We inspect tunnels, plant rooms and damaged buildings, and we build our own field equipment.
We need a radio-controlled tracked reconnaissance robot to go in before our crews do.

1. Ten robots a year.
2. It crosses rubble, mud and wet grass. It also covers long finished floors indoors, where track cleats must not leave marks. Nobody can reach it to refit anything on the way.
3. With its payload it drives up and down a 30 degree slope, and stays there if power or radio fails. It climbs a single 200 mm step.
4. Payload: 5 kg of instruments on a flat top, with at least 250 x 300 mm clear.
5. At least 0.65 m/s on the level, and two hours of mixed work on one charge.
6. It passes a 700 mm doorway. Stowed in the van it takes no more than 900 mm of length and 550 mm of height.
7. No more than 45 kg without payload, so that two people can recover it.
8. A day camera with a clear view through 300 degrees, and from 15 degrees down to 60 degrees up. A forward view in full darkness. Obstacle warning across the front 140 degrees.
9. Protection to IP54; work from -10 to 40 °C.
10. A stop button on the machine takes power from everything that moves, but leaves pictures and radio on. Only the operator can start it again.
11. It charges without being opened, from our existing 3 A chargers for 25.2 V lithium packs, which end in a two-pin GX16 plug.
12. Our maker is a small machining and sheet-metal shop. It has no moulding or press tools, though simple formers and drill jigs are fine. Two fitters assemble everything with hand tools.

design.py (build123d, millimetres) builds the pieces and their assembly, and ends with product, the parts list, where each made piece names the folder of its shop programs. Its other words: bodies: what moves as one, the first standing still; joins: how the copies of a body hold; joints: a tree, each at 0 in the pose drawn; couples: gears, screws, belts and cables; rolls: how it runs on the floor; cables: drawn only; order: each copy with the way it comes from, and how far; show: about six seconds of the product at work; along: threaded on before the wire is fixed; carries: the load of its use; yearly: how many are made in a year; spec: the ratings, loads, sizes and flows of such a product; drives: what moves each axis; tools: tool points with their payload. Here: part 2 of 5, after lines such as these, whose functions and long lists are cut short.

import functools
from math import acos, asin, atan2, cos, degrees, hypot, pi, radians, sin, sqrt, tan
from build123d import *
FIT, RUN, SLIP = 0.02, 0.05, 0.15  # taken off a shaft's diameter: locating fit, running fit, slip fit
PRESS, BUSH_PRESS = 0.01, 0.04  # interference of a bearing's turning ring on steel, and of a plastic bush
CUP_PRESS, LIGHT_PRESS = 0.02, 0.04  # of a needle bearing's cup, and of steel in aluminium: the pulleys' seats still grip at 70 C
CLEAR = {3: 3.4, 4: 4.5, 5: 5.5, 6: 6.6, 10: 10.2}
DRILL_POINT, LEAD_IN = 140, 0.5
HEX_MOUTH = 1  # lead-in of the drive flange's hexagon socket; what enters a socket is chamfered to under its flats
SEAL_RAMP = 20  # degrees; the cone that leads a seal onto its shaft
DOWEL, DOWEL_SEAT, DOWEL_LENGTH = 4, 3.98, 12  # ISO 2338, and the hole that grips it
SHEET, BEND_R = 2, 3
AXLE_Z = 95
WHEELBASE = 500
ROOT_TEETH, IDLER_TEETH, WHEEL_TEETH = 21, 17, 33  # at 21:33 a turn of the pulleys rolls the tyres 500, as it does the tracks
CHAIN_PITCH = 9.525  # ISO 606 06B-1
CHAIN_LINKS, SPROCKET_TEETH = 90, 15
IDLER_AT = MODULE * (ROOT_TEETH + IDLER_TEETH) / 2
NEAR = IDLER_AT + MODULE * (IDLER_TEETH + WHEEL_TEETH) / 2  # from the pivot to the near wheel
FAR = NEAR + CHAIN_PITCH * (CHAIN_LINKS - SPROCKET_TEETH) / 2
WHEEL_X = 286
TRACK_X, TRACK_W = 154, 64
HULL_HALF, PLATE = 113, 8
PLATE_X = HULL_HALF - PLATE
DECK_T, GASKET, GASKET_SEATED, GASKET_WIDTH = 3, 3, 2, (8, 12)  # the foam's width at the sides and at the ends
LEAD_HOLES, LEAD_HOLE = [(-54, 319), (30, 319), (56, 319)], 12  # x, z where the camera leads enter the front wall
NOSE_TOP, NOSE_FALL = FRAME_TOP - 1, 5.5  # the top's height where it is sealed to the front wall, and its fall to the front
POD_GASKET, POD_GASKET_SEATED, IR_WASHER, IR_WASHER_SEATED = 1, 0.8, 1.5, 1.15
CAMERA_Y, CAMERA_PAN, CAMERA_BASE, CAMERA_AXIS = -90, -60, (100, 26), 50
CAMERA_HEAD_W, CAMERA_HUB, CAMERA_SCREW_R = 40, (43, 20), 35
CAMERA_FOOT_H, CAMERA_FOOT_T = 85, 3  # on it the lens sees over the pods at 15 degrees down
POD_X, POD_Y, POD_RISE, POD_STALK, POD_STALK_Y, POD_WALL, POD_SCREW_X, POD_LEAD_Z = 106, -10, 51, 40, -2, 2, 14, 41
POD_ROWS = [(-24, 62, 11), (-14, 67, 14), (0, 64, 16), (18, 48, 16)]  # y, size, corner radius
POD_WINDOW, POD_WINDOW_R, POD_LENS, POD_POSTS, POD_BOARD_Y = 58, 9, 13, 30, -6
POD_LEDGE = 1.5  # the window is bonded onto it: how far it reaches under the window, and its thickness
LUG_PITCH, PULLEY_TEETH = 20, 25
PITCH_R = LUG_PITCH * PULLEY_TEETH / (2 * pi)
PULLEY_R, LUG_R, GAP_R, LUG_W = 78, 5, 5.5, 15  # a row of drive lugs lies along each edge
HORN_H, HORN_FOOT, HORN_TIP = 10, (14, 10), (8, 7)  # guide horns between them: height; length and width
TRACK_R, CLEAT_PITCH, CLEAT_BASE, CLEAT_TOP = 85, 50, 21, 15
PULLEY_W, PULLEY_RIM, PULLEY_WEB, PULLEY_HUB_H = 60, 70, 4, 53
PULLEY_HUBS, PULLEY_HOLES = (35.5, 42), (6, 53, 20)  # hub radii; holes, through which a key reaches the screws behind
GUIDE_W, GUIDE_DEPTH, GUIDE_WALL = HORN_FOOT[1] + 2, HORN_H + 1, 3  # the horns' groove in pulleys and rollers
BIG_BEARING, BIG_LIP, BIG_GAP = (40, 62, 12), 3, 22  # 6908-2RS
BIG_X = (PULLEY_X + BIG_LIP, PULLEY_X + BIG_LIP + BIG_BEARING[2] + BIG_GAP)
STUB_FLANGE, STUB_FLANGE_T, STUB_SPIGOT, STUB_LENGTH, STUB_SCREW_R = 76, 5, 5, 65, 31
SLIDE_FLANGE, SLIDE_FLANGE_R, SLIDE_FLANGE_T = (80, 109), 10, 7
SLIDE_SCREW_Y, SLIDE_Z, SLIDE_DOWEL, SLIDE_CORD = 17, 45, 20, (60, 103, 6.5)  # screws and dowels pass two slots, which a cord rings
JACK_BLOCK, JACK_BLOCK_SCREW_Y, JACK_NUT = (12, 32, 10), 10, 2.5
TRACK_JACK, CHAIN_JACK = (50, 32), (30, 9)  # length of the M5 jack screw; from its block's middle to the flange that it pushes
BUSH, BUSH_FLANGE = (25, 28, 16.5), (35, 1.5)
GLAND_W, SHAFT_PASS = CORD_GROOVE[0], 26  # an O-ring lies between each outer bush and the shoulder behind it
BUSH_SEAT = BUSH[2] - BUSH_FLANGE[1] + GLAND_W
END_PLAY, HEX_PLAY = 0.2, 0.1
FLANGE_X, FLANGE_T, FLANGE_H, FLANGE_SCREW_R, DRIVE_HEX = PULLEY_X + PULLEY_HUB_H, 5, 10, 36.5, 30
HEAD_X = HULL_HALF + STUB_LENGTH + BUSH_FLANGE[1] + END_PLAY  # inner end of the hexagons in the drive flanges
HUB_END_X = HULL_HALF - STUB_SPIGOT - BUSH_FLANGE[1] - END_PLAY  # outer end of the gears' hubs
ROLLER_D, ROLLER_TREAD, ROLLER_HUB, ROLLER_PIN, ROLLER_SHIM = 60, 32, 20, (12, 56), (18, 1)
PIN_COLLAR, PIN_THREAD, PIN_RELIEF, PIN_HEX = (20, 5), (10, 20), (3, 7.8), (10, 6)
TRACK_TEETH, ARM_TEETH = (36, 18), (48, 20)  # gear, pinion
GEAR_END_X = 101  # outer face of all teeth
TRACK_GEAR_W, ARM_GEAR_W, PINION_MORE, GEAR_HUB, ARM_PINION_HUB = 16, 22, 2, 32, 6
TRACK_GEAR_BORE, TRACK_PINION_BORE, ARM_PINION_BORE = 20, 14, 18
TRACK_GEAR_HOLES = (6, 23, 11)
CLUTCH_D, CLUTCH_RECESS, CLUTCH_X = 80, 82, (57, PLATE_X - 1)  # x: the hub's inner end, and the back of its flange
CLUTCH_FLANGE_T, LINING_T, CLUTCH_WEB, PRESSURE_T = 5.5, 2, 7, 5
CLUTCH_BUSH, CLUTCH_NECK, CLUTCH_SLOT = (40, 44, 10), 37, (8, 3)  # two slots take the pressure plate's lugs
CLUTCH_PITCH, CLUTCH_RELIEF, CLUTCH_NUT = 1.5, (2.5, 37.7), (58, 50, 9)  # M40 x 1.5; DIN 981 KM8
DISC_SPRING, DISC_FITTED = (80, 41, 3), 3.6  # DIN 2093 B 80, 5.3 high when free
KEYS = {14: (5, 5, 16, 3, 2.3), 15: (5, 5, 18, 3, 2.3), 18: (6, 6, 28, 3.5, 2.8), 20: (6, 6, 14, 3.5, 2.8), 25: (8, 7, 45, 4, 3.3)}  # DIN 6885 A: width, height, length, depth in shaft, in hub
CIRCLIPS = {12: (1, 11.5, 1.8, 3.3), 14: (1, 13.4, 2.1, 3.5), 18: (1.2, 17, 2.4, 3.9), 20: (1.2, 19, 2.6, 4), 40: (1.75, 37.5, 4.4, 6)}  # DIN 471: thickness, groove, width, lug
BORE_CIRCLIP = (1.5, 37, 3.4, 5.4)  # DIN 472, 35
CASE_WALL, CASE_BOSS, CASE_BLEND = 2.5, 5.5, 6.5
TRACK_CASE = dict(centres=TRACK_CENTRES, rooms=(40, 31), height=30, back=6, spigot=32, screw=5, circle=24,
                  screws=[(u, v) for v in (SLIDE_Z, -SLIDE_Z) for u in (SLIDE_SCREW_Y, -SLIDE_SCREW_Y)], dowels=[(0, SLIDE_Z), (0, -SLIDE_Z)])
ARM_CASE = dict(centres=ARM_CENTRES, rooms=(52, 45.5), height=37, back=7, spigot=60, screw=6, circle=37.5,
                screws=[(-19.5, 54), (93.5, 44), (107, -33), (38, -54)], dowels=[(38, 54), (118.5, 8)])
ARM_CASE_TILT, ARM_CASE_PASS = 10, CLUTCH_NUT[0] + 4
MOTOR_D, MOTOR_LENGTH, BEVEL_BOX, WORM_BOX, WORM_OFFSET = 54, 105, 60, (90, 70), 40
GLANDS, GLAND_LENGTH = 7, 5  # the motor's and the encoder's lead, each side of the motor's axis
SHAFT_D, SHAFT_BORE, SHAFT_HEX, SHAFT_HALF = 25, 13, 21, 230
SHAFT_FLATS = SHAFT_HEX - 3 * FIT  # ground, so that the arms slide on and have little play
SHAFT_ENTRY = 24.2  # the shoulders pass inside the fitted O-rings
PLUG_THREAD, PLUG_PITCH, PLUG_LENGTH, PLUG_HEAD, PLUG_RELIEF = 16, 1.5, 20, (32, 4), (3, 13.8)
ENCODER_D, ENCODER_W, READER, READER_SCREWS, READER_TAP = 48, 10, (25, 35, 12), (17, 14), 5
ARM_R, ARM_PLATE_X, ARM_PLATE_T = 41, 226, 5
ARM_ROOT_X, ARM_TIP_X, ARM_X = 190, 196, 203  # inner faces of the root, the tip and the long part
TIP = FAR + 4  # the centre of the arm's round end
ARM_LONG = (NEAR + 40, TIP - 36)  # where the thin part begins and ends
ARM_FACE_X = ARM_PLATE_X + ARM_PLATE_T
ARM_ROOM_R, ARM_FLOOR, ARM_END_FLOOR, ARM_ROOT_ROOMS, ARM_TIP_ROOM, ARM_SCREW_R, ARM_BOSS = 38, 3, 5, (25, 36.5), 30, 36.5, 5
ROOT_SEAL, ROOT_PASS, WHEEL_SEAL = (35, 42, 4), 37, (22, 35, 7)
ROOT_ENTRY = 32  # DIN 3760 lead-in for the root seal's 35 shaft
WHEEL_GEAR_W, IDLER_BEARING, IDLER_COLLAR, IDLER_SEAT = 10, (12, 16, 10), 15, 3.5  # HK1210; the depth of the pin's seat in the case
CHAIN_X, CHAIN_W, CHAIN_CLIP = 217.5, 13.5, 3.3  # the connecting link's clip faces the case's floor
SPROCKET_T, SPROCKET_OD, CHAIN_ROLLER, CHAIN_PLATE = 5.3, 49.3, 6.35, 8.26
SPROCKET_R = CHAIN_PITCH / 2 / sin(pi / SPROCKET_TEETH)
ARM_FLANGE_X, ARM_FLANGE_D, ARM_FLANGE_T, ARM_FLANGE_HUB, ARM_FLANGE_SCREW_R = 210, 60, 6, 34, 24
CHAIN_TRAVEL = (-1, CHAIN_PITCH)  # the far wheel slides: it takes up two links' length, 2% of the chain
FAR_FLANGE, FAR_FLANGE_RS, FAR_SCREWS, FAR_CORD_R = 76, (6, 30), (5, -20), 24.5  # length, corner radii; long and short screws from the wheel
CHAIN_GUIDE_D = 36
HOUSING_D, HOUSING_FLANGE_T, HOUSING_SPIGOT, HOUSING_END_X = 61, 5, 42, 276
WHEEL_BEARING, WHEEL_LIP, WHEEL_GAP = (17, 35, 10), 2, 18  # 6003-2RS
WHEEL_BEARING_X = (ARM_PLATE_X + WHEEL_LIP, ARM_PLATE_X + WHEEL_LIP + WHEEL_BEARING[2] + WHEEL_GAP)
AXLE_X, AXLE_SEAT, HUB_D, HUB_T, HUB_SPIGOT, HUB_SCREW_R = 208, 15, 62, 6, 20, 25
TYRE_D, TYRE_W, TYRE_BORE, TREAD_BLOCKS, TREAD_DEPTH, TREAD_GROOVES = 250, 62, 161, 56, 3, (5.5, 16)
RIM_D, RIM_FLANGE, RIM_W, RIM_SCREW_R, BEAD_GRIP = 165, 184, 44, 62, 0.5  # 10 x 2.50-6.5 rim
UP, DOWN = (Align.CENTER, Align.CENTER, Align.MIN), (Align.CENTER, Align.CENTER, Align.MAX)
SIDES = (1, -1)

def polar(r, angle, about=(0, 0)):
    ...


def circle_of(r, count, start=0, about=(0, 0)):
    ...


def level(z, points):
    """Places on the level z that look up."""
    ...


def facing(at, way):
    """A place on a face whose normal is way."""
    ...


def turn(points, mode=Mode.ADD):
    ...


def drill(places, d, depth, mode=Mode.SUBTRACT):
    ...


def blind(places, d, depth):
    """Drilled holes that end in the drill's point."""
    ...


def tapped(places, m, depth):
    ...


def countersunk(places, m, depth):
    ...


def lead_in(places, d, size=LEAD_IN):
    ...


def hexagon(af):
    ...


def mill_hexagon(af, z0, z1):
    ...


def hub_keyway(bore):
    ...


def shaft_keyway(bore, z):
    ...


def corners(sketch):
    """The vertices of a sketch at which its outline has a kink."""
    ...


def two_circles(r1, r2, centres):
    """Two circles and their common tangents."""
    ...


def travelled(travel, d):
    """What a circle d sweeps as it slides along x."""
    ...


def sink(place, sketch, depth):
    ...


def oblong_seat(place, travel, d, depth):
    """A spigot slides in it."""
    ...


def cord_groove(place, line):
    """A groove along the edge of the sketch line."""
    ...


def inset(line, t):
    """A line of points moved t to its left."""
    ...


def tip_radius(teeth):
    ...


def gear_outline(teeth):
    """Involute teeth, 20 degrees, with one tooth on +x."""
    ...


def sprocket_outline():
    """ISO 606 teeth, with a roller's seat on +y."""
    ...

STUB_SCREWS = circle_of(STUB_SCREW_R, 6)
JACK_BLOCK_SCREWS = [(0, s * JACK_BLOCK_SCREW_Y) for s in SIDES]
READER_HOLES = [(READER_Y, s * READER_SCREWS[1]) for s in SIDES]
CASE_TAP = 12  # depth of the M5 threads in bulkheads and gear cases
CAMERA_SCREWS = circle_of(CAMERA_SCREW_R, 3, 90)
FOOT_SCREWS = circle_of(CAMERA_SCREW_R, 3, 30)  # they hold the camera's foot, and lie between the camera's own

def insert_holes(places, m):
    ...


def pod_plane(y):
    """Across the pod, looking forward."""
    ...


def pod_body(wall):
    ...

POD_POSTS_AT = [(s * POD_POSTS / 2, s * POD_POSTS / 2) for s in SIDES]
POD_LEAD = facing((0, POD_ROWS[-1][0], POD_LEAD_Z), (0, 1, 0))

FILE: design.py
def make_pod():
    foot = Rot(NOSE_FALL, 0, 0)
    with BuildPart() as room:
        add(pod_body(POD_WALL))
        split(bisect_by=pod_plane(POD_ROWS[0][0] + SHEET + POD_LEDGE), keep=Keep.BOTTOM)
    with BuildPart() as pod:
        add(pod_body(0))
        with Locations((0, POD_STALK_Y, -5)):
            Cylinder(POD_STALK / 2, POD_RISE - 20, align=UP)
        split(bisect_by=Plane(foot))
        add(room.part, mode=Mode.SUBTRACT)
        with BuildSketch(pod_plane(POD_ROWS[0][0])):
            RectangleRounded(POD_WINDOW - 2 * POD_LEDGE, POD_WINDOW - 2 * POD_LEDGE, POD_WINDOW_R - POD_LEDGE)
        extrude(amount=-SHEET - POD_LEDGE, mode=Mode.SUBTRACT)
        with BuildSketch(pod_plane(POD_ROWS[0][0])):
            RectangleRounded(POD_WINDOW + 0.6, POD_WINDOW + 0.6, POD_WINDOW_R + 0.3)
        extrude(amount=-SHEET, mode=Mode.SUBTRACT)
        posts = [Location(pod_plane(POD_BOARD_Y)) * Pos(p) for p in POD_POSTS_AT]
        drill(posts, 6, POD_ROWS[-1][0] - POD_BOARD_Y - 1, Mode.ADD)
        drill(posts, 1.7, 7)
        drill([POD_LEAD], LEAD_HOLE, POD_WALL + 1)
        insert_holes([foot * Pos(s * POD_SCREW_X, 0, 0) * Rot(180, 0, 0) for s in SIDES], 4)
    return pod.part


def make_pod_gasket():
    with BuildPart() as gasket:
        with BuildSketch():
            with Locations((0, POD_STALK_Y)):
                Circle(POD_STALK / 2)
            with Locations(*circle_of(POD_SCREW_X, 2)):
                Circle(CLEAR[4] / 2, mode=Mode.SUBTRACT)
        extrude(amount=POD_GASKET)
    return gasket.part


def make_camera_foot():
    """It is open below, so that a driver reaches the camera's screws."""
    r, h, t = CAMERA_BASE[0] / 2 - 2, CAMERA_FOOT_H, CAMERA_FOOT_T
    with BuildPart() as foot:
        turn([(r - t, 0), (r, 0), (r, h, 1), (0, h), (0, h - t), (r - t, h - t)])
        drill(level(10, FOOT_SCREWS), 22, 10, Mode.ADD)
        drill(level(h, CAMERA_SCREWS), CLEAR[4], t)
        insert_holes([Pos(x, y, 0) * Rot(180, 0, 0) for x, y in FOOT_SCREWS], 4)
    return foot.part


def make_camera_gasket():
    # Of the deck gasket's foam; it takes up the formed trough's unevenness
    with BuildPart() as gasket:
        with BuildSketch():
            Circle(CAMERA_BASE[0] / 2 - 2)
            with Locations(*CAMERA_SCREWS):
                Circle(CLEAR[4] / 2, mode=Mode.SUBTRACT)
        extrude(amount=GASKET)
    return gasket.part


def make_pod_window():
    with BuildPart() as window:
        with BuildSketch():
            RectangleRounded(POD_WINDOW, POD_WINDOW, POD_WINDOW_R)
            Circle(POD_LENS / 2, mode=Mode.SUBTRACT)
        extrude(amount=SHEET)
    return window.part


# ---- Tracks. Round pieces are drawn about z, which points away from the hull ----
STUB_GROOVE = BIG_X[1] + BIG_BEARING[2] - HULL_HALF


def stub_profile(flange_d, flange_t):
    spigot, seat, shoulder = (BIG_BEARING[0] - FIT) / 2, BIG_BEARING[0] / 2, BIG_X[0] - HULL_HALF
    return [(BUSH[1] / 2, -STUB_SPIGOT, 0.5), (spigot, -STUB_SPIGOT, 0.5), (spigot, 0), (flange_d / 2, 0), (flange_d / 2, flange_t, 0.5), (seat + 3, flange_t), (seat + 3, shoulder),
            (seat, shoulder), (seat, STUB_LENGTH, 0.8), (BUSH[1] / 2, STUB_LENGTH, 0.5), (BUSH[1] / 2, STUB_LENGTH - BUSH_SEAT), (SHAFT_PASS / 2, STUB_LENGTH - BUSH_SEAT),
            (SHAFT_PASS / 2, BUSH_SEAT - STUB_SPIGOT), (BUSH[1] / 2, BUSH_SEAT - STUB_SPIGOT)]


STUB_PROFILE, REAR_STUB_PROFILE = stub_profile(STUB_FLANGE, STUB_FLANGE_T), stub_profile(129, SLIDE_FLANGE_T)


def ring_groove(floor, r, z0, z1):
    turn([(floor, z0), (r + 1, z0), (r + 1, z1), (floor, z1)], Mode.SUBTRACT)


def circlip_groove(d, z, way=1):
    """DIN 471 groove whose side next to the held piece lies on z."""
    t, groove = CIRCLIPS[d][:2]
    ring_groove(groove / 2, d / 2, z, z + way * (t + 0.1))


def make_stub_axle():
    with BuildPart() as stub:
        turn(STUB_PROFILE)
        circlip_groove(BIG_BEARING[0], STUB_GROOVE)
        drill(level(STUB_FLANGE_T, STUB_SCREWS), CLEAR[5], STUB_FLANGE_T)
    return stub.part


def mill_flange(outline, t):
    """Cuts a turned flange down to its outline."""
    with BuildSketch() as waste:
        Circle(100)
        add(outline, mode=Mode.SUBTRACT)
    extrude(waste.sketch, t, mode=Mode.SUBTRACT)


def make_rear_stub_axle():
    """It is screwed and dowelled to the track gear case through the side plate's slots, so that pulley and drive slide as one."""
    with BuildPart() as stub:
        turn(REAR_STUB_PROFILE)
        circlip_groove(BIG_BEARING[0], STUB_GROOVE)
        with BuildSketch(mode=Mode.PRIVATE) as outline:
            RectangleRounded(*SLIDE_FLANGE, SLIDE_FLANGE_R)
        mill_flange(outline.sketch, SLIDE_FLANGE_T)
        drill(level(SLIDE_FLANGE_T, TRACK_CASE["screws"]), CLEAR[5], SLIDE_FLANGE_T)
        drill(level(SLIDE_FLANGE_T, TRACK_CASE["dowels"]), DOWEL, SLIDE_FLANGE_T)
    return stub.part


JACK_THREAD = facing((-JACK_BLOCK[0] / 2, 0, JACK_BLOCK[2] / 2), (-1, 0, 0))


def make_jack_block():
    with BuildPart() as block:
        Box(*JACK_BLOCK, align=UP)
        countersunk(level(JACK_BLOCK[2], JACK_BLOCK_SCREWS), 4, JACK_BLOCK[2])
        drill([JACK_THREAD], 5, JACK_BLOCK[0])
    return block.part


PULLEY_PROFILE = [(BIG_BEARING[1] / 2 - 2.5, 0), (PULLEY_R, 0), (PULLEY_R, PULLEY_W), (PULLEY_RIM, PULLEY_W), (PULLEY_RIM, PULLEY_HUB_H),
                  ((BIG_BEARING[1] - LIGHT_PRESS) / 2, PULLEY_HUB_H, 0.8), ((BIG_BEARING[1] - LIGHT_PRESS) / 2, BIG_LIP), (BIG_BEARING[1] / 2 - 2.5, BIG_LIP)]
PULLEY_FLOORS = ((PULLEY_W - PULLEY_WEB) / 2, (PULLEY_W + PULLEY_WEB) / 2)
GUIDE_R, GUIDE_SIDES = PULLEY_R - GUIDE_DEPTH, ((PULLEY_W - GUIDE_W) / 2, (PULLEY_W + GUIDE_W) / 2)
BAND_R, BAND_SIDES = GUIDE_R - GUIDE_WALL, (GUIDE_SIDES[0] - GUIDE_WALL, GUIDE_SIDES[1] + GUIDE_WALL)  # the rim is deeper round the groove
FLANGE_SCREWS = circle_of(FLANGE_SCREW_R, 6)
FLANGE_TAP = 13
PULLEY_GAPS = circle_of(PULLEY_R, PULLEY_TEETH, 180)


def make_pulley():
    with BuildPart() as pulley:
        turn(PULLEY_PROFILE)
        for hub, face, band, floor in zip(PULLEY_HUBS, (0, PULLEY_W), BAND_SIDES, PULLEY_FLOORS):
            turn([(hub, face), (PULLEY_RIM, face), (PULLEY_RIM, band), (BAND_R, band), (BAND_R, floor), (hub, floor)], Mode.SUBTRACT)
        ring_groove(GUIDE_R, PULLEY_R, *GUIDE_SIDES)
        drill(level(PULLEY_W, PULLEY_GAPS), 2 * GAP_R, PULLEY_W)
        drill(level(PULLEY_W, circle_of(PULLEY_HOLES[1], PULLEY_HOLES[0], 30)), PULLEY_HOLES[2], PULLEY_W)
        tapped(level(PULLEY_HUB_H, FLANGE_SCREWS), 5, FLANGE_TAP)
    return pulley.part


SPACER_RS = (BIG_BEARING[1] / 2 - 2.5, BIG_BEARING[1] / 2 - 0.1)
PULLEY_SPACER = [(SPACER_RS[0], 0), (SPACER_RS[1], 0, 0.3), (SPACER_RS[1], BIG_GAP, 0.3), (SPACER_RS[0], BIG_GAP)]


def make_pulley_spacer():
    with BuildPart() as spacer:
        turn(PULLEY_SPACER)
    return spacer.part


FLANGE_SPIGOT = FLANGE_X - BIG_X[1] - BIG_BEARING[2]
FLANGE_PROFILE = [(28, -FLANGE_SPIGOT), ((BIG_BEARING[1] - SLIP) / 2, -FLANGE_SPIGOT, 0.5), ((BIG_BEARING[1] - SLIP) / 2, 0), (PULLEY_HUBS[1], 0), (PULLEY_HUBS[1], FLANGE_T, 0.5),
                  (31, FLANGE_T), (31, FLANGE_H, 0.5), (DRIVE_HEX / 2 - 0.1, FLANGE_H, HEX_MOUTH), (DRIVE_HEX / 2 - 0.1, 3, HEX_MOUTH), (28, 3)]


def make_drive_flange():
    with BuildPart() as flange:
        turn(FLANGE_PROFILE)
        extrude(hexagon(DRIVE_HEX), FLANGE_H, mode=Mode.SUBTRACT)
        drill(level(FLANGE_T, FLANGE_SCREWS), CLEAR[5], FLANGE_T)
    return flange.part


ROLLER_LENGTH, ROLLER_BORE = ROLLER_PIN[1] - 4 * END_PLAY, ROLLER_PIN[0] + 0.2
ROLLER_X = PIN_COLLAR[1] + 2 * END_PLAY  # from the side plate
ROLLER_SIDES, ROLLER_GROOVE = [[TRACK_X - HULL_HALF - ROLLER_X + s * w / 2 for s in (-1, 1)] for w in (ROLLER_TREAD, GUIDE_W)]
ROLLER_PROFILE = [(ROLLER_BORE / 2, 0), (ROLLER_HUB / 2, 0, 0.5), (ROLLER_HUB / 2, ROLLER_SIDES[0]), (ROLLER_D / 2, ROLLER_SIDES[0], 1.5), (ROLLER_D / 2, ROLLER_SIDES[1], 1.5),
                  (ROLLER_HUB / 2, ROLLER_SIDES[1]), (ROLLER_HUB / 2, ROLLER_LENGTH, 0.5), (ROLLER_BORE / 2, ROLLER_LENGTH)]


def make_roller():
    """Its two treads run on the track's smooth lanes, with the guide horns between them."""
    with BuildPart() as roller:
        turn(ROLLER_PROFILE)
        ring_groove(ROLLER_D / 2 - GUIDE_DEPTH, ROLLER_D / 2, *ROLLER_GROOVE)
    return roller.part


PIN_SHIM = PIN_COLLAR[1] + ROLLER_PIN[1]
PIN_GROOVE = PIN_SHIM + ROLLER_SHIM[1]
PIN_END = PIN_GROOVE + 3 + PIN_HEX[1]
PIN_PROFILE = [(0, -PIN_THREAD[1]), (PIN_THREAD[0] / 2, -PIN_THREAD[1], 1), (PIN_THREAD[0] / 2, -PIN_RELIEF[0]), (PIN_RELIEF[1] / 2, -PIN_RELIEF[0]), (PIN_RELIEF[1] / 2, 0),
               (PIN_COLLAR[0] / 2, 0), (PIN_COLLAR[0] / 2, PIN_COLLAR[1], 0.5), (ROLLER_PIN[0] / 2, PIN_COLLAR[1]), (ROLLER_PIN[0] / 2, PIN_END, 0.8), (0, PIN_END)]  # M10


def make_roller_pin():
    """It is tightened from outside, by the hexagon on its end."""
    with BuildPart() as pin:
        turn(PIN_PROFILE)
        circlip_groove(ROLLER_PIN[0], PIN_GROOVE)
        mill_hexagon(PIN_HEX[0], PIN_END - PIN_HEX[1], PIN_END)
    return pin.part


def along_loop(s, centres, pitch_r, r):
    """The place s along a belt's pitch line, from the top of the first wheel, at the radius r; its y points out."""
    bow = pi * pitch_r
    s %= 2 * (centres + bow)
    if s >= centres + bow:
        return Pos(centres, 0) * Rot(0, 0, 180) * along_loop(s - centres - bow, centres, pitch_r, r)
    return Pos(s, r) if s < centres else Pos(centres, 0) * Rot(0, 0, -degrees((s - centres) / pitch_r)) * Pos(0, r)


TRACK_LENGTH = 2 * WHEELBASE + LUG_PITCH * PULLEY_TEETH
LUG_START = -LUG_PITCH * PULLEY_TEETH / 4  # one lug lies straight ahead of the front pulley


def make_track():
    def loop(r):
        with Locations((WHEELBASE / 2, 0)):
            return SlotCenterToCenter(WHEELBASE, 2 * r, mode=Mode.PRIVATE)

    lugs = [along_loop(LUG_START + LUG_PITCH * k, WHEELBASE, PITCH_R, PULLEY_R) for k in range(TRACK_LENGTH // LUG_PITCH)]
    with BuildPart() as horn:
        for height, size in ((-1, HORN_FOOT), (0, HORN_FOOT), (HORN_H, HORN_TIP)):
            with BuildSketch(Plane.XZ.offset(height)):
                Rectangle(*size)
        loft(ruled=True)
    with BuildPart() as track:
        with BuildSketch():
            add(loop(TRACK_R))
            add(loop(PULLEY_R), mode=Mode.SUBTRACT)
            with Locations(*[along_loop(LUG_START + CLEAT_PITCH * (k + 0.5), WHEELBASE, PITCH_R, TRACK_R - 1) for k in range(TRACK_LENGTH // CLEAT_PITCH)]):
                high = AXLE_Z - TRACK_R + 1
                Polygon((-CLEAT_BASE / 2, 0), (CLEAT_BASE / 2, 0), (CLEAT_TOP / 2, high), (-CLEAT_TOP / 2, high), align=None)
            with Locations((WHEELBASE / 2, 0)):
                Rectangle(2 * WHEELBASE, 2 * AXLE_Z, mode=Mode.INTERSECT)
        extrude(amount=TRACK_W / 2, both=True)
        with Locations(*[p * Pos(0, 0, s * (TRACK_W - LUG_W) / 2) for p in lugs for s in SIDES]):
            Cylinder(LUG_R, LUG_W)
        with Locations(*lugs):
            add(horn.part)
    return track.part


# ---- Gearing ----
TRACK_GEAR_X, ARM_GEAR_X = GEAR_END_X - TRACK_GEAR_W, GEAR_END_X - ARM_GEAR_W
DRIVE_SHAFT_END = TRACK_GEAR_X - 3 - HUB_END_X
DRIVE_HEAD = (HEAD_X - HUB_END_X, FLANGE_X + FLANGE_H - HUB_END_X)
DRIVE_SHAFT_HOLLOW = (16, 64)
DRIVE_SHAFT_PROFILE = [(0, DRIVE_SHAFT_END), ((TRACK_GEAR_BORE - FIT) / 2, DRIVE_SHAFT_END, 0.5), ((TRACK_GEAR_BORE - FIT) / 2, 0), ((BUSH[0] - RUN) / 2, 0, 0.4),
                       ((BUSH[0] - RUN) / 2, DRIVE_HEAD[0]), (17.3, DRIVE_HEAD[0]), (17.3, DRIVE_HEAD[1], 2.6), (0, DRIVE_HEAD[1])]
DRIVE_KEY_Z = TRACK_GEAR_X + 10 - HUB_END_X


def make_drive_shaft():
    with BuildPart() as shaft:
        turn(DRIVE_SHAFT_PROFILE)
        circlip_groove(TRACK_GEAR_BORE, TRACK_GEAR_X - HUB_END_X, -1)
        blind([Pos(0, 0, DRIVE_HEAD[1])], *DRIVE_SHAFT_HOLLOW)
        mill_hexagon(DRIVE_HEX - HEX_PLAY, *DRIVE_HEAD)
        shaft_keyway(TRACK_GEAR_BORE, DRIVE_KEY_Z)
    return shaft.part


# The slip clutch, from its flange inward
FLANGE_FACE_X = CLUTCH_X[1] - CLUTCH_FLANGE_T
WEB_X = FLANGE_FACE_X - LINING_T - CLUTCH_WEB
LININGS_X = (WEB_X - LINING_T, WEB_X + CLUTCH_WEB)
PRESSURE_X = LININGS_X[0] - PRESSURE_T
CLUTCH_NUT_X = PRESSURE_X - DISC_FITTED
CLUTCH_THREAD = (CLUTCH_NUT_X - CLUTCH_NUT[2] - 1, PRESSURE_X - CLUTCH_RELIEF[0])
TRACK_PINION_W, ARM_PINION_W = TRACK_GEAR_W + PINION_MORE, ARM_GEAR_W + PINION_MORE
GEARS = {"track gear": dict(teeth=TRACK_TEETH[0], width=TRACK_GEAR_W, bore=TRACK_GEAR_BORE, hub=(0, HUB_END_X - TRACK_GEAR_X), holes=TRACK_GEAR_HOLES),
         "track pinion": dict(teeth=TRACK_TEETH[1], width=TRACK_PINION_W, bore=TRACK_PINION_BORE),
         "arm gear": dict(teeth=ARM_TEETH[0], width=ARM_GEAR_W, bore=CLUTCH_BUSH[1], web=(WEB_X - ARM_GEAR_X, WEB_X + CLUTCH_WEB - ARM_GEAR_X)),
         "arm pinion": dict(teeth=ARM_TEETH[1], width=ARM_PINION_W, bore=ARM_PINION_BORE, hub=(-ARM_PINION_HUB, ARM_PINION_W)),
         "idler gear": dict(teeth=IDLER_TEETH, width=WHEEL_GEAR_W, bore=IDLER_BEARING[1] - CUP_PRESS)}


def spur_gear(teeth, width, bore, hub=None, web=None, holes=None):
    """hub, web: where the bore begins and ends, if not at the teeth's faces."""
    low, high = hub or web or (0, width)
    with BuildPart() as gear:
        extrude(gear_outline(teeth), width, dir=(0, 0, 1))
        if hub:
            drill([Pos(0, 0, high)], GEAR_HUB, high - low, Mode.ADD)
        if web:
            drill([Pos(0, 0, low), Pos(0, 0, high) * Rot(180, 0, 0)], CLUTCH_RECESS, width)
        if holes:
            drill(level(width, circle_of(holes[1], holes[0], 30)), holes[2], width)
        drill([Pos(0, 0, high)], bore, high - low)
        lead_in([Pos(0, 0, high), Pos(0, 0, low) * Rot(180, 0, 0)], bore)
        if bore in KEYS:
            hub_keyway(bore)
    return gear.part


def make_track_gear():
    return spur_gear(**GEARS["track gear"])


def make_track_pinion():
    return spur_gear(**GEARS["track pinion"])


def make_arm_gear():
    return spur_gear(**GEARS["arm gear"])


def make_arm_pinion():
    return spur_gear(**GEARS["arm pinion"])


def make_idler_gear():
    return spur_gear(**GEARS["idler gear"])


JOURNAL_R = (CLUTCH_BUSH[0] - RUN) / 2
CLUTCH_HUB_PROFILE = [(SHAFT_D / 2, CLUTCH_X[0], 0.5), (CLUTCH_NECK / 2, CLUTCH_X[0], 0.5), (CLUTCH_NECK / 2, CLUTCH_THREAD[0]), (CLUTCH_BUSH[0] / 2, CLUTCH_THREAD[0], 1),
                      (CLUTCH_BUSH[0] / 2, CLUTCH_THREAD[1]), (CLUTCH_RELIEF[1] / 2, CLUTCH_THREAD[1]), (CLUTCH_RELIEF[1] / 2, PRESSURE_X), (JOURNAL_R, PRESSURE_X), (JOURNAL_R, FLANGE_FACE_X),
                      (CLUTCH_D / 2, FLANGE_FACE_X), (CLUTCH_D / 2, CLUTCH_X[1], 0.5), (CLUTCH_NECK / 2, CLUTCH_X[1]), (CLUTCH_NECK / 2, HUB_END_X), (SHAFT_D / 2, HUB_END_X, 0.5)]
CLUTCH_SET_SCREW = facing((-CLUTCH_NECK / 2, 0, (CLUTCH_X[0] + CLUTCH_THREAD[0]) / 2), (-1, 0, 0))
SLOT_FLOOR_R, SLOT_ENDS = CLUTCH_BUSH[0] / 2 - CLUTCH_SLOT[1], (CLUTCH_X[0], LININGS_X[0])


def make_clutch_hub():
    """It is drawn where it sits on the cross shaft."""
    with BuildPart() as hub:
        turn(CLUTCH_HUB_PROFILE)
        with Locations((0, 0, CLUTCH_X[0])):
            hub_keyway(SHAFT_D)
        for s in SIDES:
            sink(Plane((0, s * SLOT_FLOOR_R, 0), x_dir=(0, 0, 1), z_dir=(0, -s, 0)), travelled(SLOT_ENDS, CLUTCH_SLOT[0]), 2 * CLUTCH_SLOT[1])
        drill([CLUTCH_SET_SCREW], 6, CLUTCH_NECK / 2)
    return hub.part


def make_pressure_plate():
    with BuildPart() as plate:
        with BuildSketch():
            Circle(CLUTCH_D / 2)
            Circle(CLUTCH_BUSH[0] / 2 + 0.15, mode=Mode.SUBTRACT)
            with Locations(*[(0, s * (SLOT_FLOOR_R + 0.3 + CLUTCH_SLOT[1])) for s in SIDES]):
                Rectangle(CLUTCH_SLOT[0] - 0.3, 2 * CLUTCH_SLOT[1])
        extrude(amount=PRESSURE_T)
    return plate.part


def motor_screws(case):
    return circle_of(case["circle"], 4, 45, (case["centres"], 0))


def gear_case(case):
    """The gear turns about z and the pinion lies on +x; the motor's face is z = 0."""
    with BuildPart() as box:
        with BuildSketch() as outline:
            add(two_circles(*[r + CASE_WALL for r in case["rooms"]], case["centres"]))
            if case is TRACK_CASE:
                RectangleRounded(2 * (SLIDE_SCREW_Y + CASE_BOSS), 2 * (SLIDE_Z + CASE_BOSS), CASE_BOSS)
            else:
                with Locations(*case["screws"], *case["dowels"]):
                    Circle(CASE_BOSS)
            fillet(corners(outline), CASE_BLEND)
        extrude(amount=case["height"])
        with BuildSketch(Plane.XY.offset(case["back"])):
            add(two_circles(*case["rooms"], case["centres"]))
        extrude(amount=case["height"], mode=Mode.SUBTRACT)
        drill(level(case["back"], [(case["centres"], 0)]), case["spigot"], case["back"])
        lead_in([Pos(case["centres"], 0, 0) * Rot(180, 0, 0)], case["spigot"])
        countersunk(level(case["back"], motor_screws(case)), case["screw"], case["back"])
        tapped(level(case["height"], case["screws"]), 5, CASE_TAP)
        blind(level(case["height"], case["dowels"]), DOWEL_SEAT, DOWEL_LENGTH / 2 + 1)
        if case is ARM_CASE:
            drill([Pos(0, 0, case["back"])], ARM_CASE_PASS, case["back"])
    return box.part


def make_track_gear_case():
    return gear_case(TRACK_CASE)


def make_arm_gear_case():
    return gear_case(ARM_CASE)


ARM_KEY_X = (CLUTCH_X[0] + HUB_END_X) / 2
PLUG_TAP, PLUG_CORE = PLUG_LENGTH + 3, PLUG_THREAD - PLUG_PITCH
PLUG_DRILL = PLUG_TAP + 4
SHAFT_RAMP_X = ARM_FLANGE_X - (SHAFT_D - RUN - SHAFT_ENTRY) / 2 / tan(radians(SEAL_RAMP))
SHAFT_END = [((SHAFT_D - RUN) / 2, SHAFT_RAMP_X), (SHAFT_ENTRY / 2, ARM_FLANGE_X), (SHAFT_ENTRY / 2, SHAFT_HALF, 2),
             (PLUG_THREAD / 2, SHAFT_HALF), (PLUG_THREAD / 2, SHAFT_HALF - PLUG_TAP), (PLUG_CORE / 2, SHAFT_HALF - PLUG_TAP),
             (PLUG_CORE / 2, SHAFT_HALF - PLUG_DRILL), (SHAFT_BORE / 2, SHAFT_HALF - PLUG_DRILL - 0.3)]
CROSS_SHAFT_PROFILE = SHAFT_END + [(r, -z, *edge) for r, z, *edge in SHAFT_END[::-1]]


def make_cross_shaft():
    with BuildPart() as shaft:
        turn(CROSS_SHAFT_PROFILE)
        mill_hexagon(SHAFT_FLATS, ARM_FLANGE_X, SHAFT_HALF)
        mill_hexagon(SHAFT_FLATS, -SHAFT_HALF, -ARM_FLANGE_X)
        shaft_keyway(SHAFT_D, ARM_KEY_X)
    return shaft.part


PLUG_PROFILE = [(0, -PLUG_LENGTH), (PLUG_THREAD / 2, -PLUG_LENGTH, 1), (PLUG_THREAD / 2, -PLUG_RELIEF[0]), (PLUG_RELIEF[1] / 2, -PLUG_RELIEF[0]), (PLUG_RELIEF[1] / 2, 0),
                (PLUG_HEAD[0] / 2, 0), (PLUG_HEAD[0] / 2, PLUG_HEAD[1], 1), (0, PLUG_HEAD[1])]  # M16 x 1.5
PLUG_KEY = 8


def make_end_plug():
    with BuildPart() as plug:
        turn(PLUG_PROFILE)
        extrude(hexagon(PLUG_KEY), PLUG_LENGTH, both=True, mode=Mode.SUBTRACT)
    return plug.part


# ---- Arms: x runs from the pivot to the far wheel ----
WHEELS_AT = [(NEAR, 0), (FAR, 0)]
COVER_X = [NEAR / 2, NEAR + 32] + [NEAR + (FAR - NEAR) * k / 5 for k in range(1, 5)]
COVER_SCREWS = [polar(ARM_SCREW_R, a) for a in range(90, 271, 45)] + [(x, s * ARM_SCREW_R) for x in COVER_X for s in SIDES]
HOUSING_SCREWS = circle_of(ARM_SCREW_R, 6, 30)
NEAR_SCREWS = [(NEAR + x, y) for x, y in HOUSING_SCREWS]
LONG_SCREWS, SHORT_SCREWS = [[(FAR + x, s * ARM_SCREW_R) for s in SIDES] for x in FAR_SCREWS]  # through the far housing's slots: into the case, into the plate
ARM_FLANGE_SCREWS = circle_of(ARM_FLANGE_SCREW_R, 6, 30)
CHAIN_GUIDE_AT, CHAIN_JACK_X = ((NEAR + FAR) / 2, 0), FAR - FAR_FLANGE / 2 - CHAIN_JACK[1]
CHAIN_JACK_SCREWS = [(CHAIN_JACK_X, y) for _, y in JACK_BLOCK_SCREWS]
ROOT_FLOOR_X, LONG_FLOOR_X, TIP_FLOOR_X = ARM_ROOT_X + ARM_END_FLOOR, ARM_X + ARM_FLOOR, ARM_TIP_X + ARM_END_FLOOR
WHEEL_GEAR_X = ROOT_FLOOR_X + ROLLER_SHIM[1] + END_PLAY  # inner face of the three gears; the idler has a shim on each side
ARM_TAP = 12


def stadium(length, r):
    with BuildSketch() as sketch:
        with Locations((length / 2, 0)):
            SlotCenterToCenter(length, 2 * r)
    return sketch.sketch


def make_arm_case():
    """The face that meets the plate lies on z = 0."""
    root, tip, long, root_floor, tip_floor, floor = [x - ARM_PLATE_X for x in (ARM_ROOT_X, ARM_TIP_X, ARM_X, ROOT_FLOOR_X, TIP_FLOOR_X, LONG_FLOOR_X)]
    with BuildPart() as case:
        extrude(stadium(TIP, ARM_R), root)
        for z, x0, x1 in ((long, *ARM_LONG), (tip, ARM_LONG[1], TIP + ARM_R)):
            with Locations((x0, 0, z)):
                Box(x1 - x0, 2 * ARM_R, -root, align=(Align.MIN, Align.CENTER, Align.MAX), mode=Mode.SUBTRACT)
        with BuildSketch() as room:
            add(stadium(TIP, ARM_ROOM_R))
            with Locations(*COVER_SCREWS, *LONG_SCREWS):
                Circle(ARM_BOSS, mode=Mode.SUBTRACT)
            fillet(corners(room), CASE_BLEND)
        extrude(amount=floor, mode=Mode.SUBTRACT)
        extrude(two_circles(*ARM_ROOT_ROOMS, NEAR), -root_floor, dir=(0, 0, -1), mode=Mode.SUBTRACT)
        drill([Pos(TIP, 0, 0)], 2 * ARM_TIP_ROOM, -tip_floor)
        for x, d, depth in ((0, ROOT_SEAL[1], ROOT_SEAL[2]), (IDLER_AT, IDLER_BEARING[0], IDLER_SEAT)):
            drill([Pos(x, 0, root_floor)], d, depth)
            lead_in([Pos(x, 0, root_floor)], d)
        for point, d in (((0, 0), ROOT_PASS), (CHAIN_GUIDE_AT, CLEAR[6]), ((TIP, 0), 6)):  # the last takes the plug through which the arm is oiled
            drill(level(0, [point]), d, -root)
        tapped(level(0, COVER_SCREWS + LONG_SCREWS), 4, ARM_TAP)
    return case.part


def far_cord_line():
    return travelled(CHAIN_TRAVEL, 2 * FAR_CORD_R)


def make_arm_plate():
    with BuildPart() as plate:
        extrude(stadium(TIP, ARM_R), ARM_PLATE_T)
        for points, d in (([(0, 0)], ARM_FLANGE_HUB), ([(IDLER_AT, 0)], IDLER_BEARING[0]), (WHEELS_AT[:1], HOUSING_SPIGOT), (COVER_SCREWS + LONG_SCREWS, CLEAR[4]),
                          (NEAR_SCREWS + SHORT_SCREWS + CHAIN_JACK_SCREWS, 4), (ARM_FLANGE_SCREWS + [CHAIN_GUIDE_AT], CLEAR[6])):
            drill(level(ARM_PLATE_T, points), d, ARM_PLATE_T)
        lead_in(level(ARM_PLATE_T, WHEELS_AT[:1]), HOUSING_SPIGOT)
        oblong_seat(Pos(FAR, 0, ARM_PLATE_T), CHAIN_TRAVEL, HOUSING_SPIGOT, ARM_PLATE_T)
        cord_groove(Pos(FAR, 0, ARM_PLATE_T), far_cord_line())
    return plate.part


ARM_FLANGE_PROFILE = [(SHAFT_HEX / 2 - 0.1, ARM_FLANGE_X - ARM_PLATE_X, LEAD_IN), (ARM_FLANGE_HUB / 2, ARM_FLANGE_X - ARM_PLATE_X, 0.5), (ARM_FLANGE_HUB / 2, -ARM_FLANGE_T), (ARM_FLANGE_D / 2, -ARM_FLANGE_T, 0.5),
                      (ARM_FLANGE_D / 2, 0), ((ARM_FLANGE_HUB - FIT) / 2, 0), ((ARM_FLANGE_HUB - FIT) / 2, ARM_PLATE_T, 0.5), (SHAFT_HEX / 2 - 0.1, ARM_PLATE_T)]


def make_arm_flange():
    with BuildPart() as flange:
        turn(ARM_FLANGE_PROFILE)
        extrude(hexagon(SHAFT_HEX), ARM_PLATE_X - ARM_FLANGE_X, both=True, mode=Mode.SUBTRACT)
        drill(level(0, ARM_FLANGE_SCREWS), 6, ARM_FLANGE_T)
    return flange.part


IDLER_PIN_Z = (ROOT_FLOOR_X - IDLER_SEAT + 0.5 - ARM_PLATE_X, WHEEL_GEAR_X + WHEEL_GEAR_W + END_PLAY + ROLLER_SHIM[1] - ARM_PLATE_X)  # its end in the case, and its shoulder
IDLER_PIN_DS = (IDLER_BEARING[0] - 0.03, IDLER_BEARING[0] + LIGHT_PRESS)  # the needles' race, and the end that is pressed into the plate


def idler_pin_profile(stock=0):
    (end, shoulder), (race, seat) = IDLER_PIN_Z, [d / 2 + stock for d in IDLER_PIN_DS]
    return [(0, end), (race, end, 0.5 + stock), (race, shoulder), (IDLER_COLLAR / 2, shoulder), (IDLER_COLLAR / 2, 0), (seat, 0), (seat, ARM_PLATE_T, 0.5 + stock), (0, ARM_PLATE_T)]


def make_idler_pin():
    with BuildPart() as pin:
        turn(idler_pin_profile())
    return pin.part


def cut_sprocket_teeth(z0, z1):
    with BuildSketch(Plane.XY.offset(z0)) as gaps:
        Circle(SPROCKET_OD)
        add(sprocket_outline(), mode=Mode.SUBTRACT)
    extrude(gaps.sketch, z1 - z0, mode=Mode.SUBTRACT)


def cut_gear_teeth(teeth, z0, z1):
    with BuildSketch(Plane.XY.offset(z0)) as gaps:
        Circle(tip_radius(teeth) + 1)
        add(gear_outline(teeth), mode=Mode.SUBTRACT)
    extrude(gaps.sketch, z1 - z0, mode=Mode.SUBTRACT)

ROOT_LENGTH, ROOT_HEX = ARM_FLANGE_X - END_PLAY - BUSH_FLANGE[1] - HEAD_X, FLANGE_X + FLANGE_H + 0.5 - HEAD_X
ROOT_FACES, WHEEL_FACES = [(WHEEL_GEAR_X - x, WHEEL_GEAR_X + WHEEL_GEAR_W - x) for x in (HEAD_X, AXLE_X)]
SPROCKET_FACES, BLANK_R = (CHAIN_X - SPROCKET_T / 2 - AXLE_X, CHAIN_X + SPROCKET_T / 2 - AXLE_X), SPROCKET_OD / 2 + 0.25
SPROCKET_NOSE, SPROCKET_SEAT, SPROCKET_HUB = WHEEL_BEARING_X[0] - AXLE_X, -0.5, 28
WHEEL_RECESS, WHEEL_WEB, WHEEL_WAIST = (50, 21), 4, 32  # the recess lightens the gear; its deeper part takes the axle's washer


def root_gear_profile(stock=0):
    """stock: what is left on the seal's land and the bush's seat for grinding."""
    land, tips, seat = ROOT_SEAL[0] / 2 + stock, tip_radius(ROOT_TEETH), BUSH[1] / 2 - stock
    ramp = (land - ROOT_ENTRY / 2) / tan(radians(SEAL_RAMP))
    return [(SHAFT_PASS / 2, 0, 0.5), (ROOT_ENTRY / 2, 0, 1.3), (ROOT_ENTRY / 2, ROOT_HEX), (land, ROOT_HEX + ramp),
            (land, ROOT_FACES[0]), (tips, ROOT_FACES[0]), (tips, ROOT_FACES[1]), (ROOT_SEAL[0] / 2, ROOT_FACES[1]),
            (ROOT_SEAL[0] / 2, ROOT_LENGTH), (seat, ROOT_LENGTH, 0.5 + stock), (seat, ROOT_LENGTH - BUSH_SEAT), (SHAFT_PASS / 2, ROOT_LENGTH - BUSH_SEAT)]


def sprocket_back(stock=0):
    return [(BLANK_R, SPROCKET_FACES[0]), (BLANK_R, SPROCKET_FACES[1]), (SPROCKET_HUB / 2, SPROCKET_FACES[1]), (SPROCKET_HUB / 2, SPROCKET_NOSE - 1), (11, SPROCKET_NOSE - 1),
            (11, SPROCKET_NOSE), (AXLE_SEAT / 2 - stock, SPROCKET_NOSE, 0.5 + stock)]


def wheel_gear_profile(stock=0):
    (low, high), (wide, narrow), tips = WHEEL_FACES, [d / 2 for d in WHEEL_RECESS], tip_radius(WHEEL_TEETH)
    return [(AXLE_SEAT / 2 - stock, SPROCKET_SEAT), (narrow, SPROCKET_SEAT), (narrow, high - WHEEL_WEB), (wide, high - WHEEL_WEB), (wide, low), (tips, low), (tips, high),
            (WHEEL_WAIST / 2, high), (WHEEL_WAIST / 2, SPROCKET_FACES[0])] + sprocket_back(stock)


END_SPROCKET_PROFILE = [(AXLE_SEAT / 2, SPROCKET_SEAT), (SPROCKET_HUB / 2, SPROCKET_SEAT, 0.5), (SPROCKET_HUB / 2, SPROCKET_FACES[0])] + sprocket_back()


def make_root_gear():
    with BuildPart() as gear:
        turn(root_gear_profile())
        cut_gear_teeth(ROOT_TEETH, *ROOT_FACES)
        mill_hexagon(DRIVE_HEX - HEX_PLAY, 0, ROOT_HEX)
    return gear.part


def make_wheel_gear():
    """The near wheel's gear, in one with the sprocket that drives the far wheel."""
    with BuildPart() as gear:
        turn(wheel_gear_profile())
        cut_gear_teeth(WHEEL_TEETH, *WHEEL_FACES)
        cut_sprocket_teeth(*SPROCKET_FACES)
        hub_keyway(AXLE_SEAT)
    return gear.part


def make_end_sprocket():
    with BuildPart() as sprocket:
        turn(END_SPROCKET_PROFILE)
        cut_sprocket_teeth(*SPROCKET_FACES)
        hub_keyway(AXLE_SEAT)
    return sprocket.part


def make_chain():
    """06B-1 round two equal sprockets; the inner plates are drawn as one band"""
    centres, pitch_r = FAR - NEAR, SPROCKET_TEETH * CHAIN_PITCH / (2 * pi)
    pins = [along_loop(k * CHAIN_PITCH + 1e-9, centres, pitch_r, SPROCKET_R).position for k in range(CHAIN_LINKS)]
    with BuildPart() as chain:
        with BuildSketch(Plane.XY.offset(2.86)):
            add(stadium(centres, SPROCKET_R + CHAIN_PLATE / 2 - 0.6))
            add(stadium(centres, SPROCKET_R - CHAIN_PLATE / 2 + 0.4), mode=Mode.SUBTRACT)
        extrude(amount=1.4)
        with BuildSketch(Plane.XY.offset(4.26)):
            for a, b in zip(pins[::2], pins[1::2]):
                with Locations((a + b) / 2):
                    SlotCenterToCenter((b - a).length, CHAIN_PLATE, rotation=degrees(atan2(b.Y - a.Y, b.X - a.X)))
        extrude(amount=1.1)
        mirror(about=Plane.XY)
        with Locations(*pins):
            Cylinder(CHAIN_ROLLER / 2, 2 * 2.86)
            Cylinder(1.64, CHAIN_W)
        with Locations(*pins[6:8]):  # the connecting link's longer pins
            Cylinder(1.64, CHAIN_W / 2 + CHAIN_CLIP, align=DOWN)
    return chain.part


CHAIN_GUIDE_H = ARM_PLATE_X - LONG_FLOOR_X
CHAIN_GUIDE_PROFILE = [(CLEAR[6] / 2, 0), (CHAIN_GUIDE_D / 2, 0, 1), (CHAIN_GUIDE_D / 2, CHAIN_GUIDE_H, 1), (CLEAR[6] / 2, CHAIN_GUIDE_H)]


def make_chain_guide():
    """It lies between the chain's runs and stops them from whipping; its bolt stays the case's floor."""
    with BuildPart() as guide:
        turn(CHAIN_GUIDE_PROFILE)
    return guide.part


HOUSING_H = HOUSING_END_X - ARM_FACE_X
HOUSING_GROOVE = WHEEL_BEARING_X[1] + WHEEL_BEARING[2] - ARM_FACE_X
FAR_SLOT = (-CHAIN_TRAVEL[1], -CHAIN_TRAVEL[0])
FAR_SLOTS_AT = [(x, s * ARM_SCREW_R) for x in FAR_SCREWS for s in SIDES]


def housing_profile(flange_d, flange_t):
    spigot, seat, lip = (HOUSING_SPIGOT - FIT) / 2, WHEEL_BEARING[1] / 2, WHEEL_BEARING[1] / 2 - 2.5
    return [(lip, -ARM_PLATE_T), (spigot, -ARM_PLATE_T, 0.5), (spigot, 0), (flange_d / 2, 0), (flange_d / 2, flange_t, 0.5), (HOUSING_D / 2, flange_t),
            (HOUSING_D / 2, HOUSING_H, 1.5), (seat, HOUSING_H, 0.8), (seat, WHEEL_LIP - ARM_PLATE_T), (lip, WHEEL_LIP - ARM_PLATE_T)]


HOUSING_PROFILE, FAR_HOUSING_PROFILE = housing_profile(2 * ARM_R, HOUSING_FLANGE_T), housing_profile(109, SLIDE_FLANGE_T)


def turn_housing(profile):
    turn(profile)
    t, groove = BORE_CIRCLIP[:2]
    drill([Pos(0, 0, HOUSING_GROOVE + t + 0.1)], groove, t + 0.1)


def make_wheel_housing():
    with BuildPart() as housing:
        turn_housing(HOUSING_PROFILE)
        drill(level(HOUSING_FLANGE_T, HOUSING_SCREWS), CLEAR[4], HOUSING_FLANGE_T)
    return housing.part


def make_far_housing():
    """A jack screw slides it along the arm to tighten the chain, and four screws clamp it."""
    with BuildPart() as housing:
        turn_housing(FAR_HOUSING_PROFILE)
        with BuildSketch(mode=Mode.PRIVATE) as outline:
            Rectangle(FAR_FLANGE, 2 * ARM_R)
            for end, r in zip((0, -1), FAR_FLANGE_RS):
                fillet(outline.vertices().group_by(Axis.X)[end], r)
        mill_flange(outline.sketch, SLIDE_FLANGE_T)
        for place in level(SLIDE_FLANGE_T, FAR_SLOTS_AT):
            sink(place, travelled(FAR_SLOT, CLEAR[4]), SLIDE_FLANGE_T)
    return housing.part


SPACER_BORE, SPACER_PILOT = WHEEL_BEARING[0] + 0.2, (WHEEL_BEARING[1] - 0.6, 4)  # the pilot holds it in line until the axle enters
PILOT_SIDES = ((WHEEL_GAP - SPACER_PILOT[1]) / 2, (WHEEL_GAP + SPACER_PILOT[1]) / 2)
WHEEL_SPACER = [(SPACER_BORE / 2, 0, 0.5), (WHEEL_SEAL[0] / 2, 0), (WHEEL_SEAL[0] / 2, PILOT_SIDES[0]), (SPACER_PILOT[0] / 2, PILOT_SIDES[0], 0.5),
                (SPACER_PILOT[0] / 2, PILOT_SIDES[1], 0.5), (WHEEL_SEAL[0] / 2, PILOT_SIDES[1]), (WHEEL_SEAL[0] / 2, WHEEL_GAP), (SPACER_BORE / 2, WHEEL_GAP, 0.5)]


def make_wheel_spacer():
    with BuildPart() as spacer:
        turn(WHEEL_SPACER)
    return spacer.part


HUB_Z = WHEEL_X - SHEET - AXLE_X
AXLE_LENGTH = HUB_Z + 5
AXLE_SHOULDER = WHEEL_BEARING_X[1] + WHEEL_BEARING[2] - AXLE_X
AXLE_PROFILE = [(0, 0), ((AXLE_SEAT - FIT) / 2, 0, 0.5), ((AXLE_SEAT - FIT) / 2, SPROCKET_NOSE + 0.5), ((WHEEL_BEARING[0] + PRESS) / 2, SPROCKET_NOSE + 0.5, 0.5), ((WHEEL_BEARING[0] + PRESS) / 2, AXLE_SHOULDER),
                (WHEEL_SEAL[0] / 2, AXLE_SHOULDER, 0.6), (WHEEL_SEAL[0] / 2, HUB_Z - HUB_T), (HUB_D / 2, HUB_Z - HUB_T, 0.5), (HUB_D / 2, HUB_Z), (HUB_SPIGOT / 2 - 0.1, HUB_Z),
                (HUB_SPIGOT / 2 - 0.1, AXLE_LENGTH, 0.8), (0, AXLE_LENGTH)]
AXLE_KEY_Z, AXLE_TAP = 10.5, 12
HUB_SCREWS, RIM_SCREWS = circle_of(HUB_SCREW_R, 4, 45), circle_of(RIM_SCREW_R, 6, 30)


def make_wheel_axle():
    with BuildPart() as axle:
        turn(AXLE_PROFILE)
        tapped([Rot(180, 0, 0)], 6, AXLE_TAP)
        drill(level(HUB_Z, HUB_SCREWS), 6, HUB_T)
        shaft_keyway(AXLE_SEAT, AXLE_KEY_Z)
    return axle.part


RIM_LINE = [(HUB_SPIGOT / 2, 0), (RIM_D / 2, 0), (RIM_D / 2, RIM_W / 2), (RIM_FLANGE / 2, RIM_W / 2)]  # the side toward the tyre


def make_rim_half():
    inner = inset(RIM_LINE, SHEET)
    with BuildPart() as rim:
        with BuildSketch(Plane.XZ) as section:
            Polygon(RIM_LINE + inner[::-1], align=None)
            for corner, r in ((RIM_LINE[1], BEND_R + SHEET), (inner[1], BEND_R), (RIM_LINE[2], BEND_R), (inner[2], BEND_R + SHEET)):
                fillet(section.vertices().sort_by_distance(corner)[0], r)
        revolve(axis=Axis.Z)
        for points, d in ((HUB_SCREWS, CLEAR[6]), (RIM_SCREWS, CLEAR[5])):
            drill(level(SHEET, points), d, SHEET)
    return rim.part


def make_tyre():
    r, w, seat, bead = TYRE_D / 2, TYRE_W / 2, TYRE_BORE / 2, RIM_W / 2 + BEAD_GRIP
    with BuildPart() as tyre:
        with BuildSketch(Plane.XZ):
            with BuildLine():
                Polyline((seat, 0), (seat, bead - BEND_R), (seat + BEND_R, bead), (RIM_FLANGE / 2 + 0.5, bead))
                ThreePointArc((RIM_FLANGE / 2 + 0.5, bead), (r - 18, w), (r - 6, w - 3))
                Polyline((r - 6, w - 3), (r - 2, w - 8), (r - 0.5, TREAD_GROOVES[1]), (r, TREAD_GROOVES[0]), (r, 0), (seat, 0))
            make_face()
            mirror(about=Plane.XZ)
            with Locations(*[(r, s * z) for z in TREAD_GROOVES for s in SIDES]):
                Rectangle(2 * TREAD_DEPTH + 2, 2.2, mode=Mode.SUBTRACT)
        revolve(axis=Axis.Z)
        blocks = [(s, Rot(0, 0, 360 * (k + s / 4) / TREAD_BLOCKS)) for s in SIDES for k in range(TREAD_BLOCKS)]
        notches = [block * Pos(r + 0.5, 0, s * (w - 7)) for s, block in blocks]
        sipes = [block * Pos(r + 2, 0, s * 8) * Rot(s * 30, 0, 0) for s, block in blocks]
        with Locations(*notches, *sipes):
            Box(10, 2, 15.5, mode=Mode.SUBTRACT)
    return tyre.part


# ---- Bought units ----
def output_shaft(bore, shoulder, width, end):
    with BuildPart() as shaft:
        turn([(0, -12), (bore / 2 + 1.5, -12), (bore / 2 + 1.5, shoulder), ((bore - FIT) / 2, shoulder), ((bore - FIT) / 2, end, 0.5), (0, end)])
        circlip_groove(bore, shoulder + width)
        shaft_keyway(bore, shoulder + width / 2)
    return shaft.part


def motor_line(at, parts):
    """Gear stage, motor, brake and encoder one behind the other along +x."""
    x = at[0]
    for d, length in parts:
        with Locations(Pos(x, *at[1:]) * Rot(0, 90, 0)):
            Cylinder(d / 2, length, align=UP)
        x += length
    with Locations(*[Pos(x, at[1], at[2] + s * GLANDS) * Rot(0, 90, 0) for s in SIDES]):
        Cylinder(5.5, GLAND_LENGTH, align=UP)


def output_face(case, bore):
    drill([Pos(0, 0, 2.5)], case["spigot"] - FIT, 2.5, Mode.ADD)
    drill([Pos(0, 0, 2.5)], bore + 3 + RUN, 14.5)
    drill(level(0, circle_of(case["circle"], 4, 45)), case["screw"], 12)


TRACK_MOTOR_PARTS = [(52, 42), (MOTOR_D, MOTOR_LENGTH), (56, 28), (42, 16)]
ARM_MOTOR_PARTS = [(52, 40), (MOTOR_D, MOTOR_LENGTH), (42, 16)]
TRACK_MOTOR_X, ARM_MOTOR_X = PLATE_X - TRACK_CASE["height"], PLATE_X - ARM_CASE["height"]
TRACK_PINION_X, ARM_PINION_X = TRACK_GEAR_X - PINION_MORE, ARM_GEAR_X - PINION_MORE


def make_track_motor():
    with BuildPart() as motor:
        Box(BEVEL_BOX, BEVEL_BOX, BEVEL_BOX, align=DOWN)
        fillet(motor.edges().filter_by(Axis.Z), 5)
        motor_line((BEVEL_BOX / 2, 0, -BEVEL_BOX / 2), TRACK_MOTOR_PARTS)
        output_face(TRACK_CASE, TRACK_PINION_BORE)
    return motor.part


def make_track_motor_shaft():
    return output_shaft(TRACK_PINION_BORE, TRACK_PINION_X - TRACK_MOTOR_X, TRACK_PINION_W, PLATE_X - 1 - TRACK_MOTOR_X)


def make_arm_motor():
    side, thick = WORM_BOX
    with BuildPart() as motor:
        with BuildSketch():
            RectangleRounded(side, side, 20)
        extrude(amount=-thick)
        with Locations((0, WORM_OFFSET, -thick / 2)):
            Box(side, 58, 58)
        motor_line((side / 2, WORM_OFFSET, -thick / 2), ARM_MOTOR_PARTS)
        output_face(ARM_CASE, ARM_PINION_BORE)
    return motor.part


def make_arm_motor_shaft():
    return output_shaft(ARM_PINION_BORE, ARM_PINION_X - ARM_PINION_HUB - ARM_MOTOR_X, ARM_PINION_HUB + ARM_PINION_W, PLATE_X - 1 - ARM_MOTOR_X)


def make_encoder_ring():
    with BuildPart() as ring:
        turn([(SHAFT_D / 2, 0), (ENCODER_D / 2, 0), (ENCODER_D / 2, ENCODER_W), (18.5, ENCODER_W), (18.5, ENCODER_W + 8, 0.5), (SHAFT_D / 2, ENCODER_W + 8)])
        drill([facing((0, 18.5, ENCODER_W + 4), (0, 1, 0))], 4, 18.5)
    return ring.part


def make_encoder_reader():
    with BuildPart() as reader:
        with BuildSketch():
            with Locations((-(ENCODER_D + READER[0]) / 2 - 0.5, 0)):
                RectangleRounded(*READER[:2], 1.5)
        extrude(amount=READER[2])
        drill(level(READER[2], READER_HOLES), CLEAR[3], READER[2])
    return reader.part


CAMERA_PLUG = (CAMERA_BASE[0] / 2 + 11, 4, 14)  # the elbow plug on the base's right side


def make_camera_base():
    d, h = CAMERA_BASE
    with BuildPart() as base:
        turn([(0, 0), (d / 2, 0, 1), (d / 2, h, 2), (d / 2 - 5, h), (d / 2 - 5, h - 3), (10.05, h - 3), (10.05, 8), (0, 8)])
        drill([Pos(x, y, 0) * Rot(180, 0, 0) for x, y in CAMERA_SCREWS], 4, 8)
        with Locations(Pos(CAMERA_PLUG) * Rot(90, 0, 0)):
            Cylinder(6.5, 40)
        with Locations(Pos(CAMERA_PLUG) * Pos(-7, -8, 0) * Rot(0, 90, 0)):
            Cylinder(5, 14)
    return base.part


def make_camera_yoke():
    d, h = CAMERA_BASE
    hub, thick = CAMERA_HUB
    with BuildPart() as yoke:
        turn([(0, 8), (10, 8), (10, h - 2.5), (d / 2 - 5.5, h - 2.5), (d / 2 - 5.5, h + 1, 0.6), (0, h + 1)])
        for s in SIDES:
            with BuildSketch(Plane.YZ.offset(s * (CAMERA_HEAD_W / 2 + 0.3))):
                with Locations((0, h + CAMERA_AXIS)):
                    Circle(hub / 2)
            extrude(amount=s * thick)
            fillet(yoke.edges(Select.LAST).sort_by(Axis.X)[-1 if s > 0 else 0], 2)
            with Locations((s * (CAMERA_HEAD_W / 2 + 5.3), 0, h)):
                Box(10, 22, CAMERA_AXIS, align=UP)
        with Locations(Pos(0, 0, h + CAMERA_AXIS) * Rot(0, 90, 0)):
            Cylinder(6.05, CAMERA_HEAD_W + 20.6, mode=Mode.SUBTRACT)
    return yoke.part
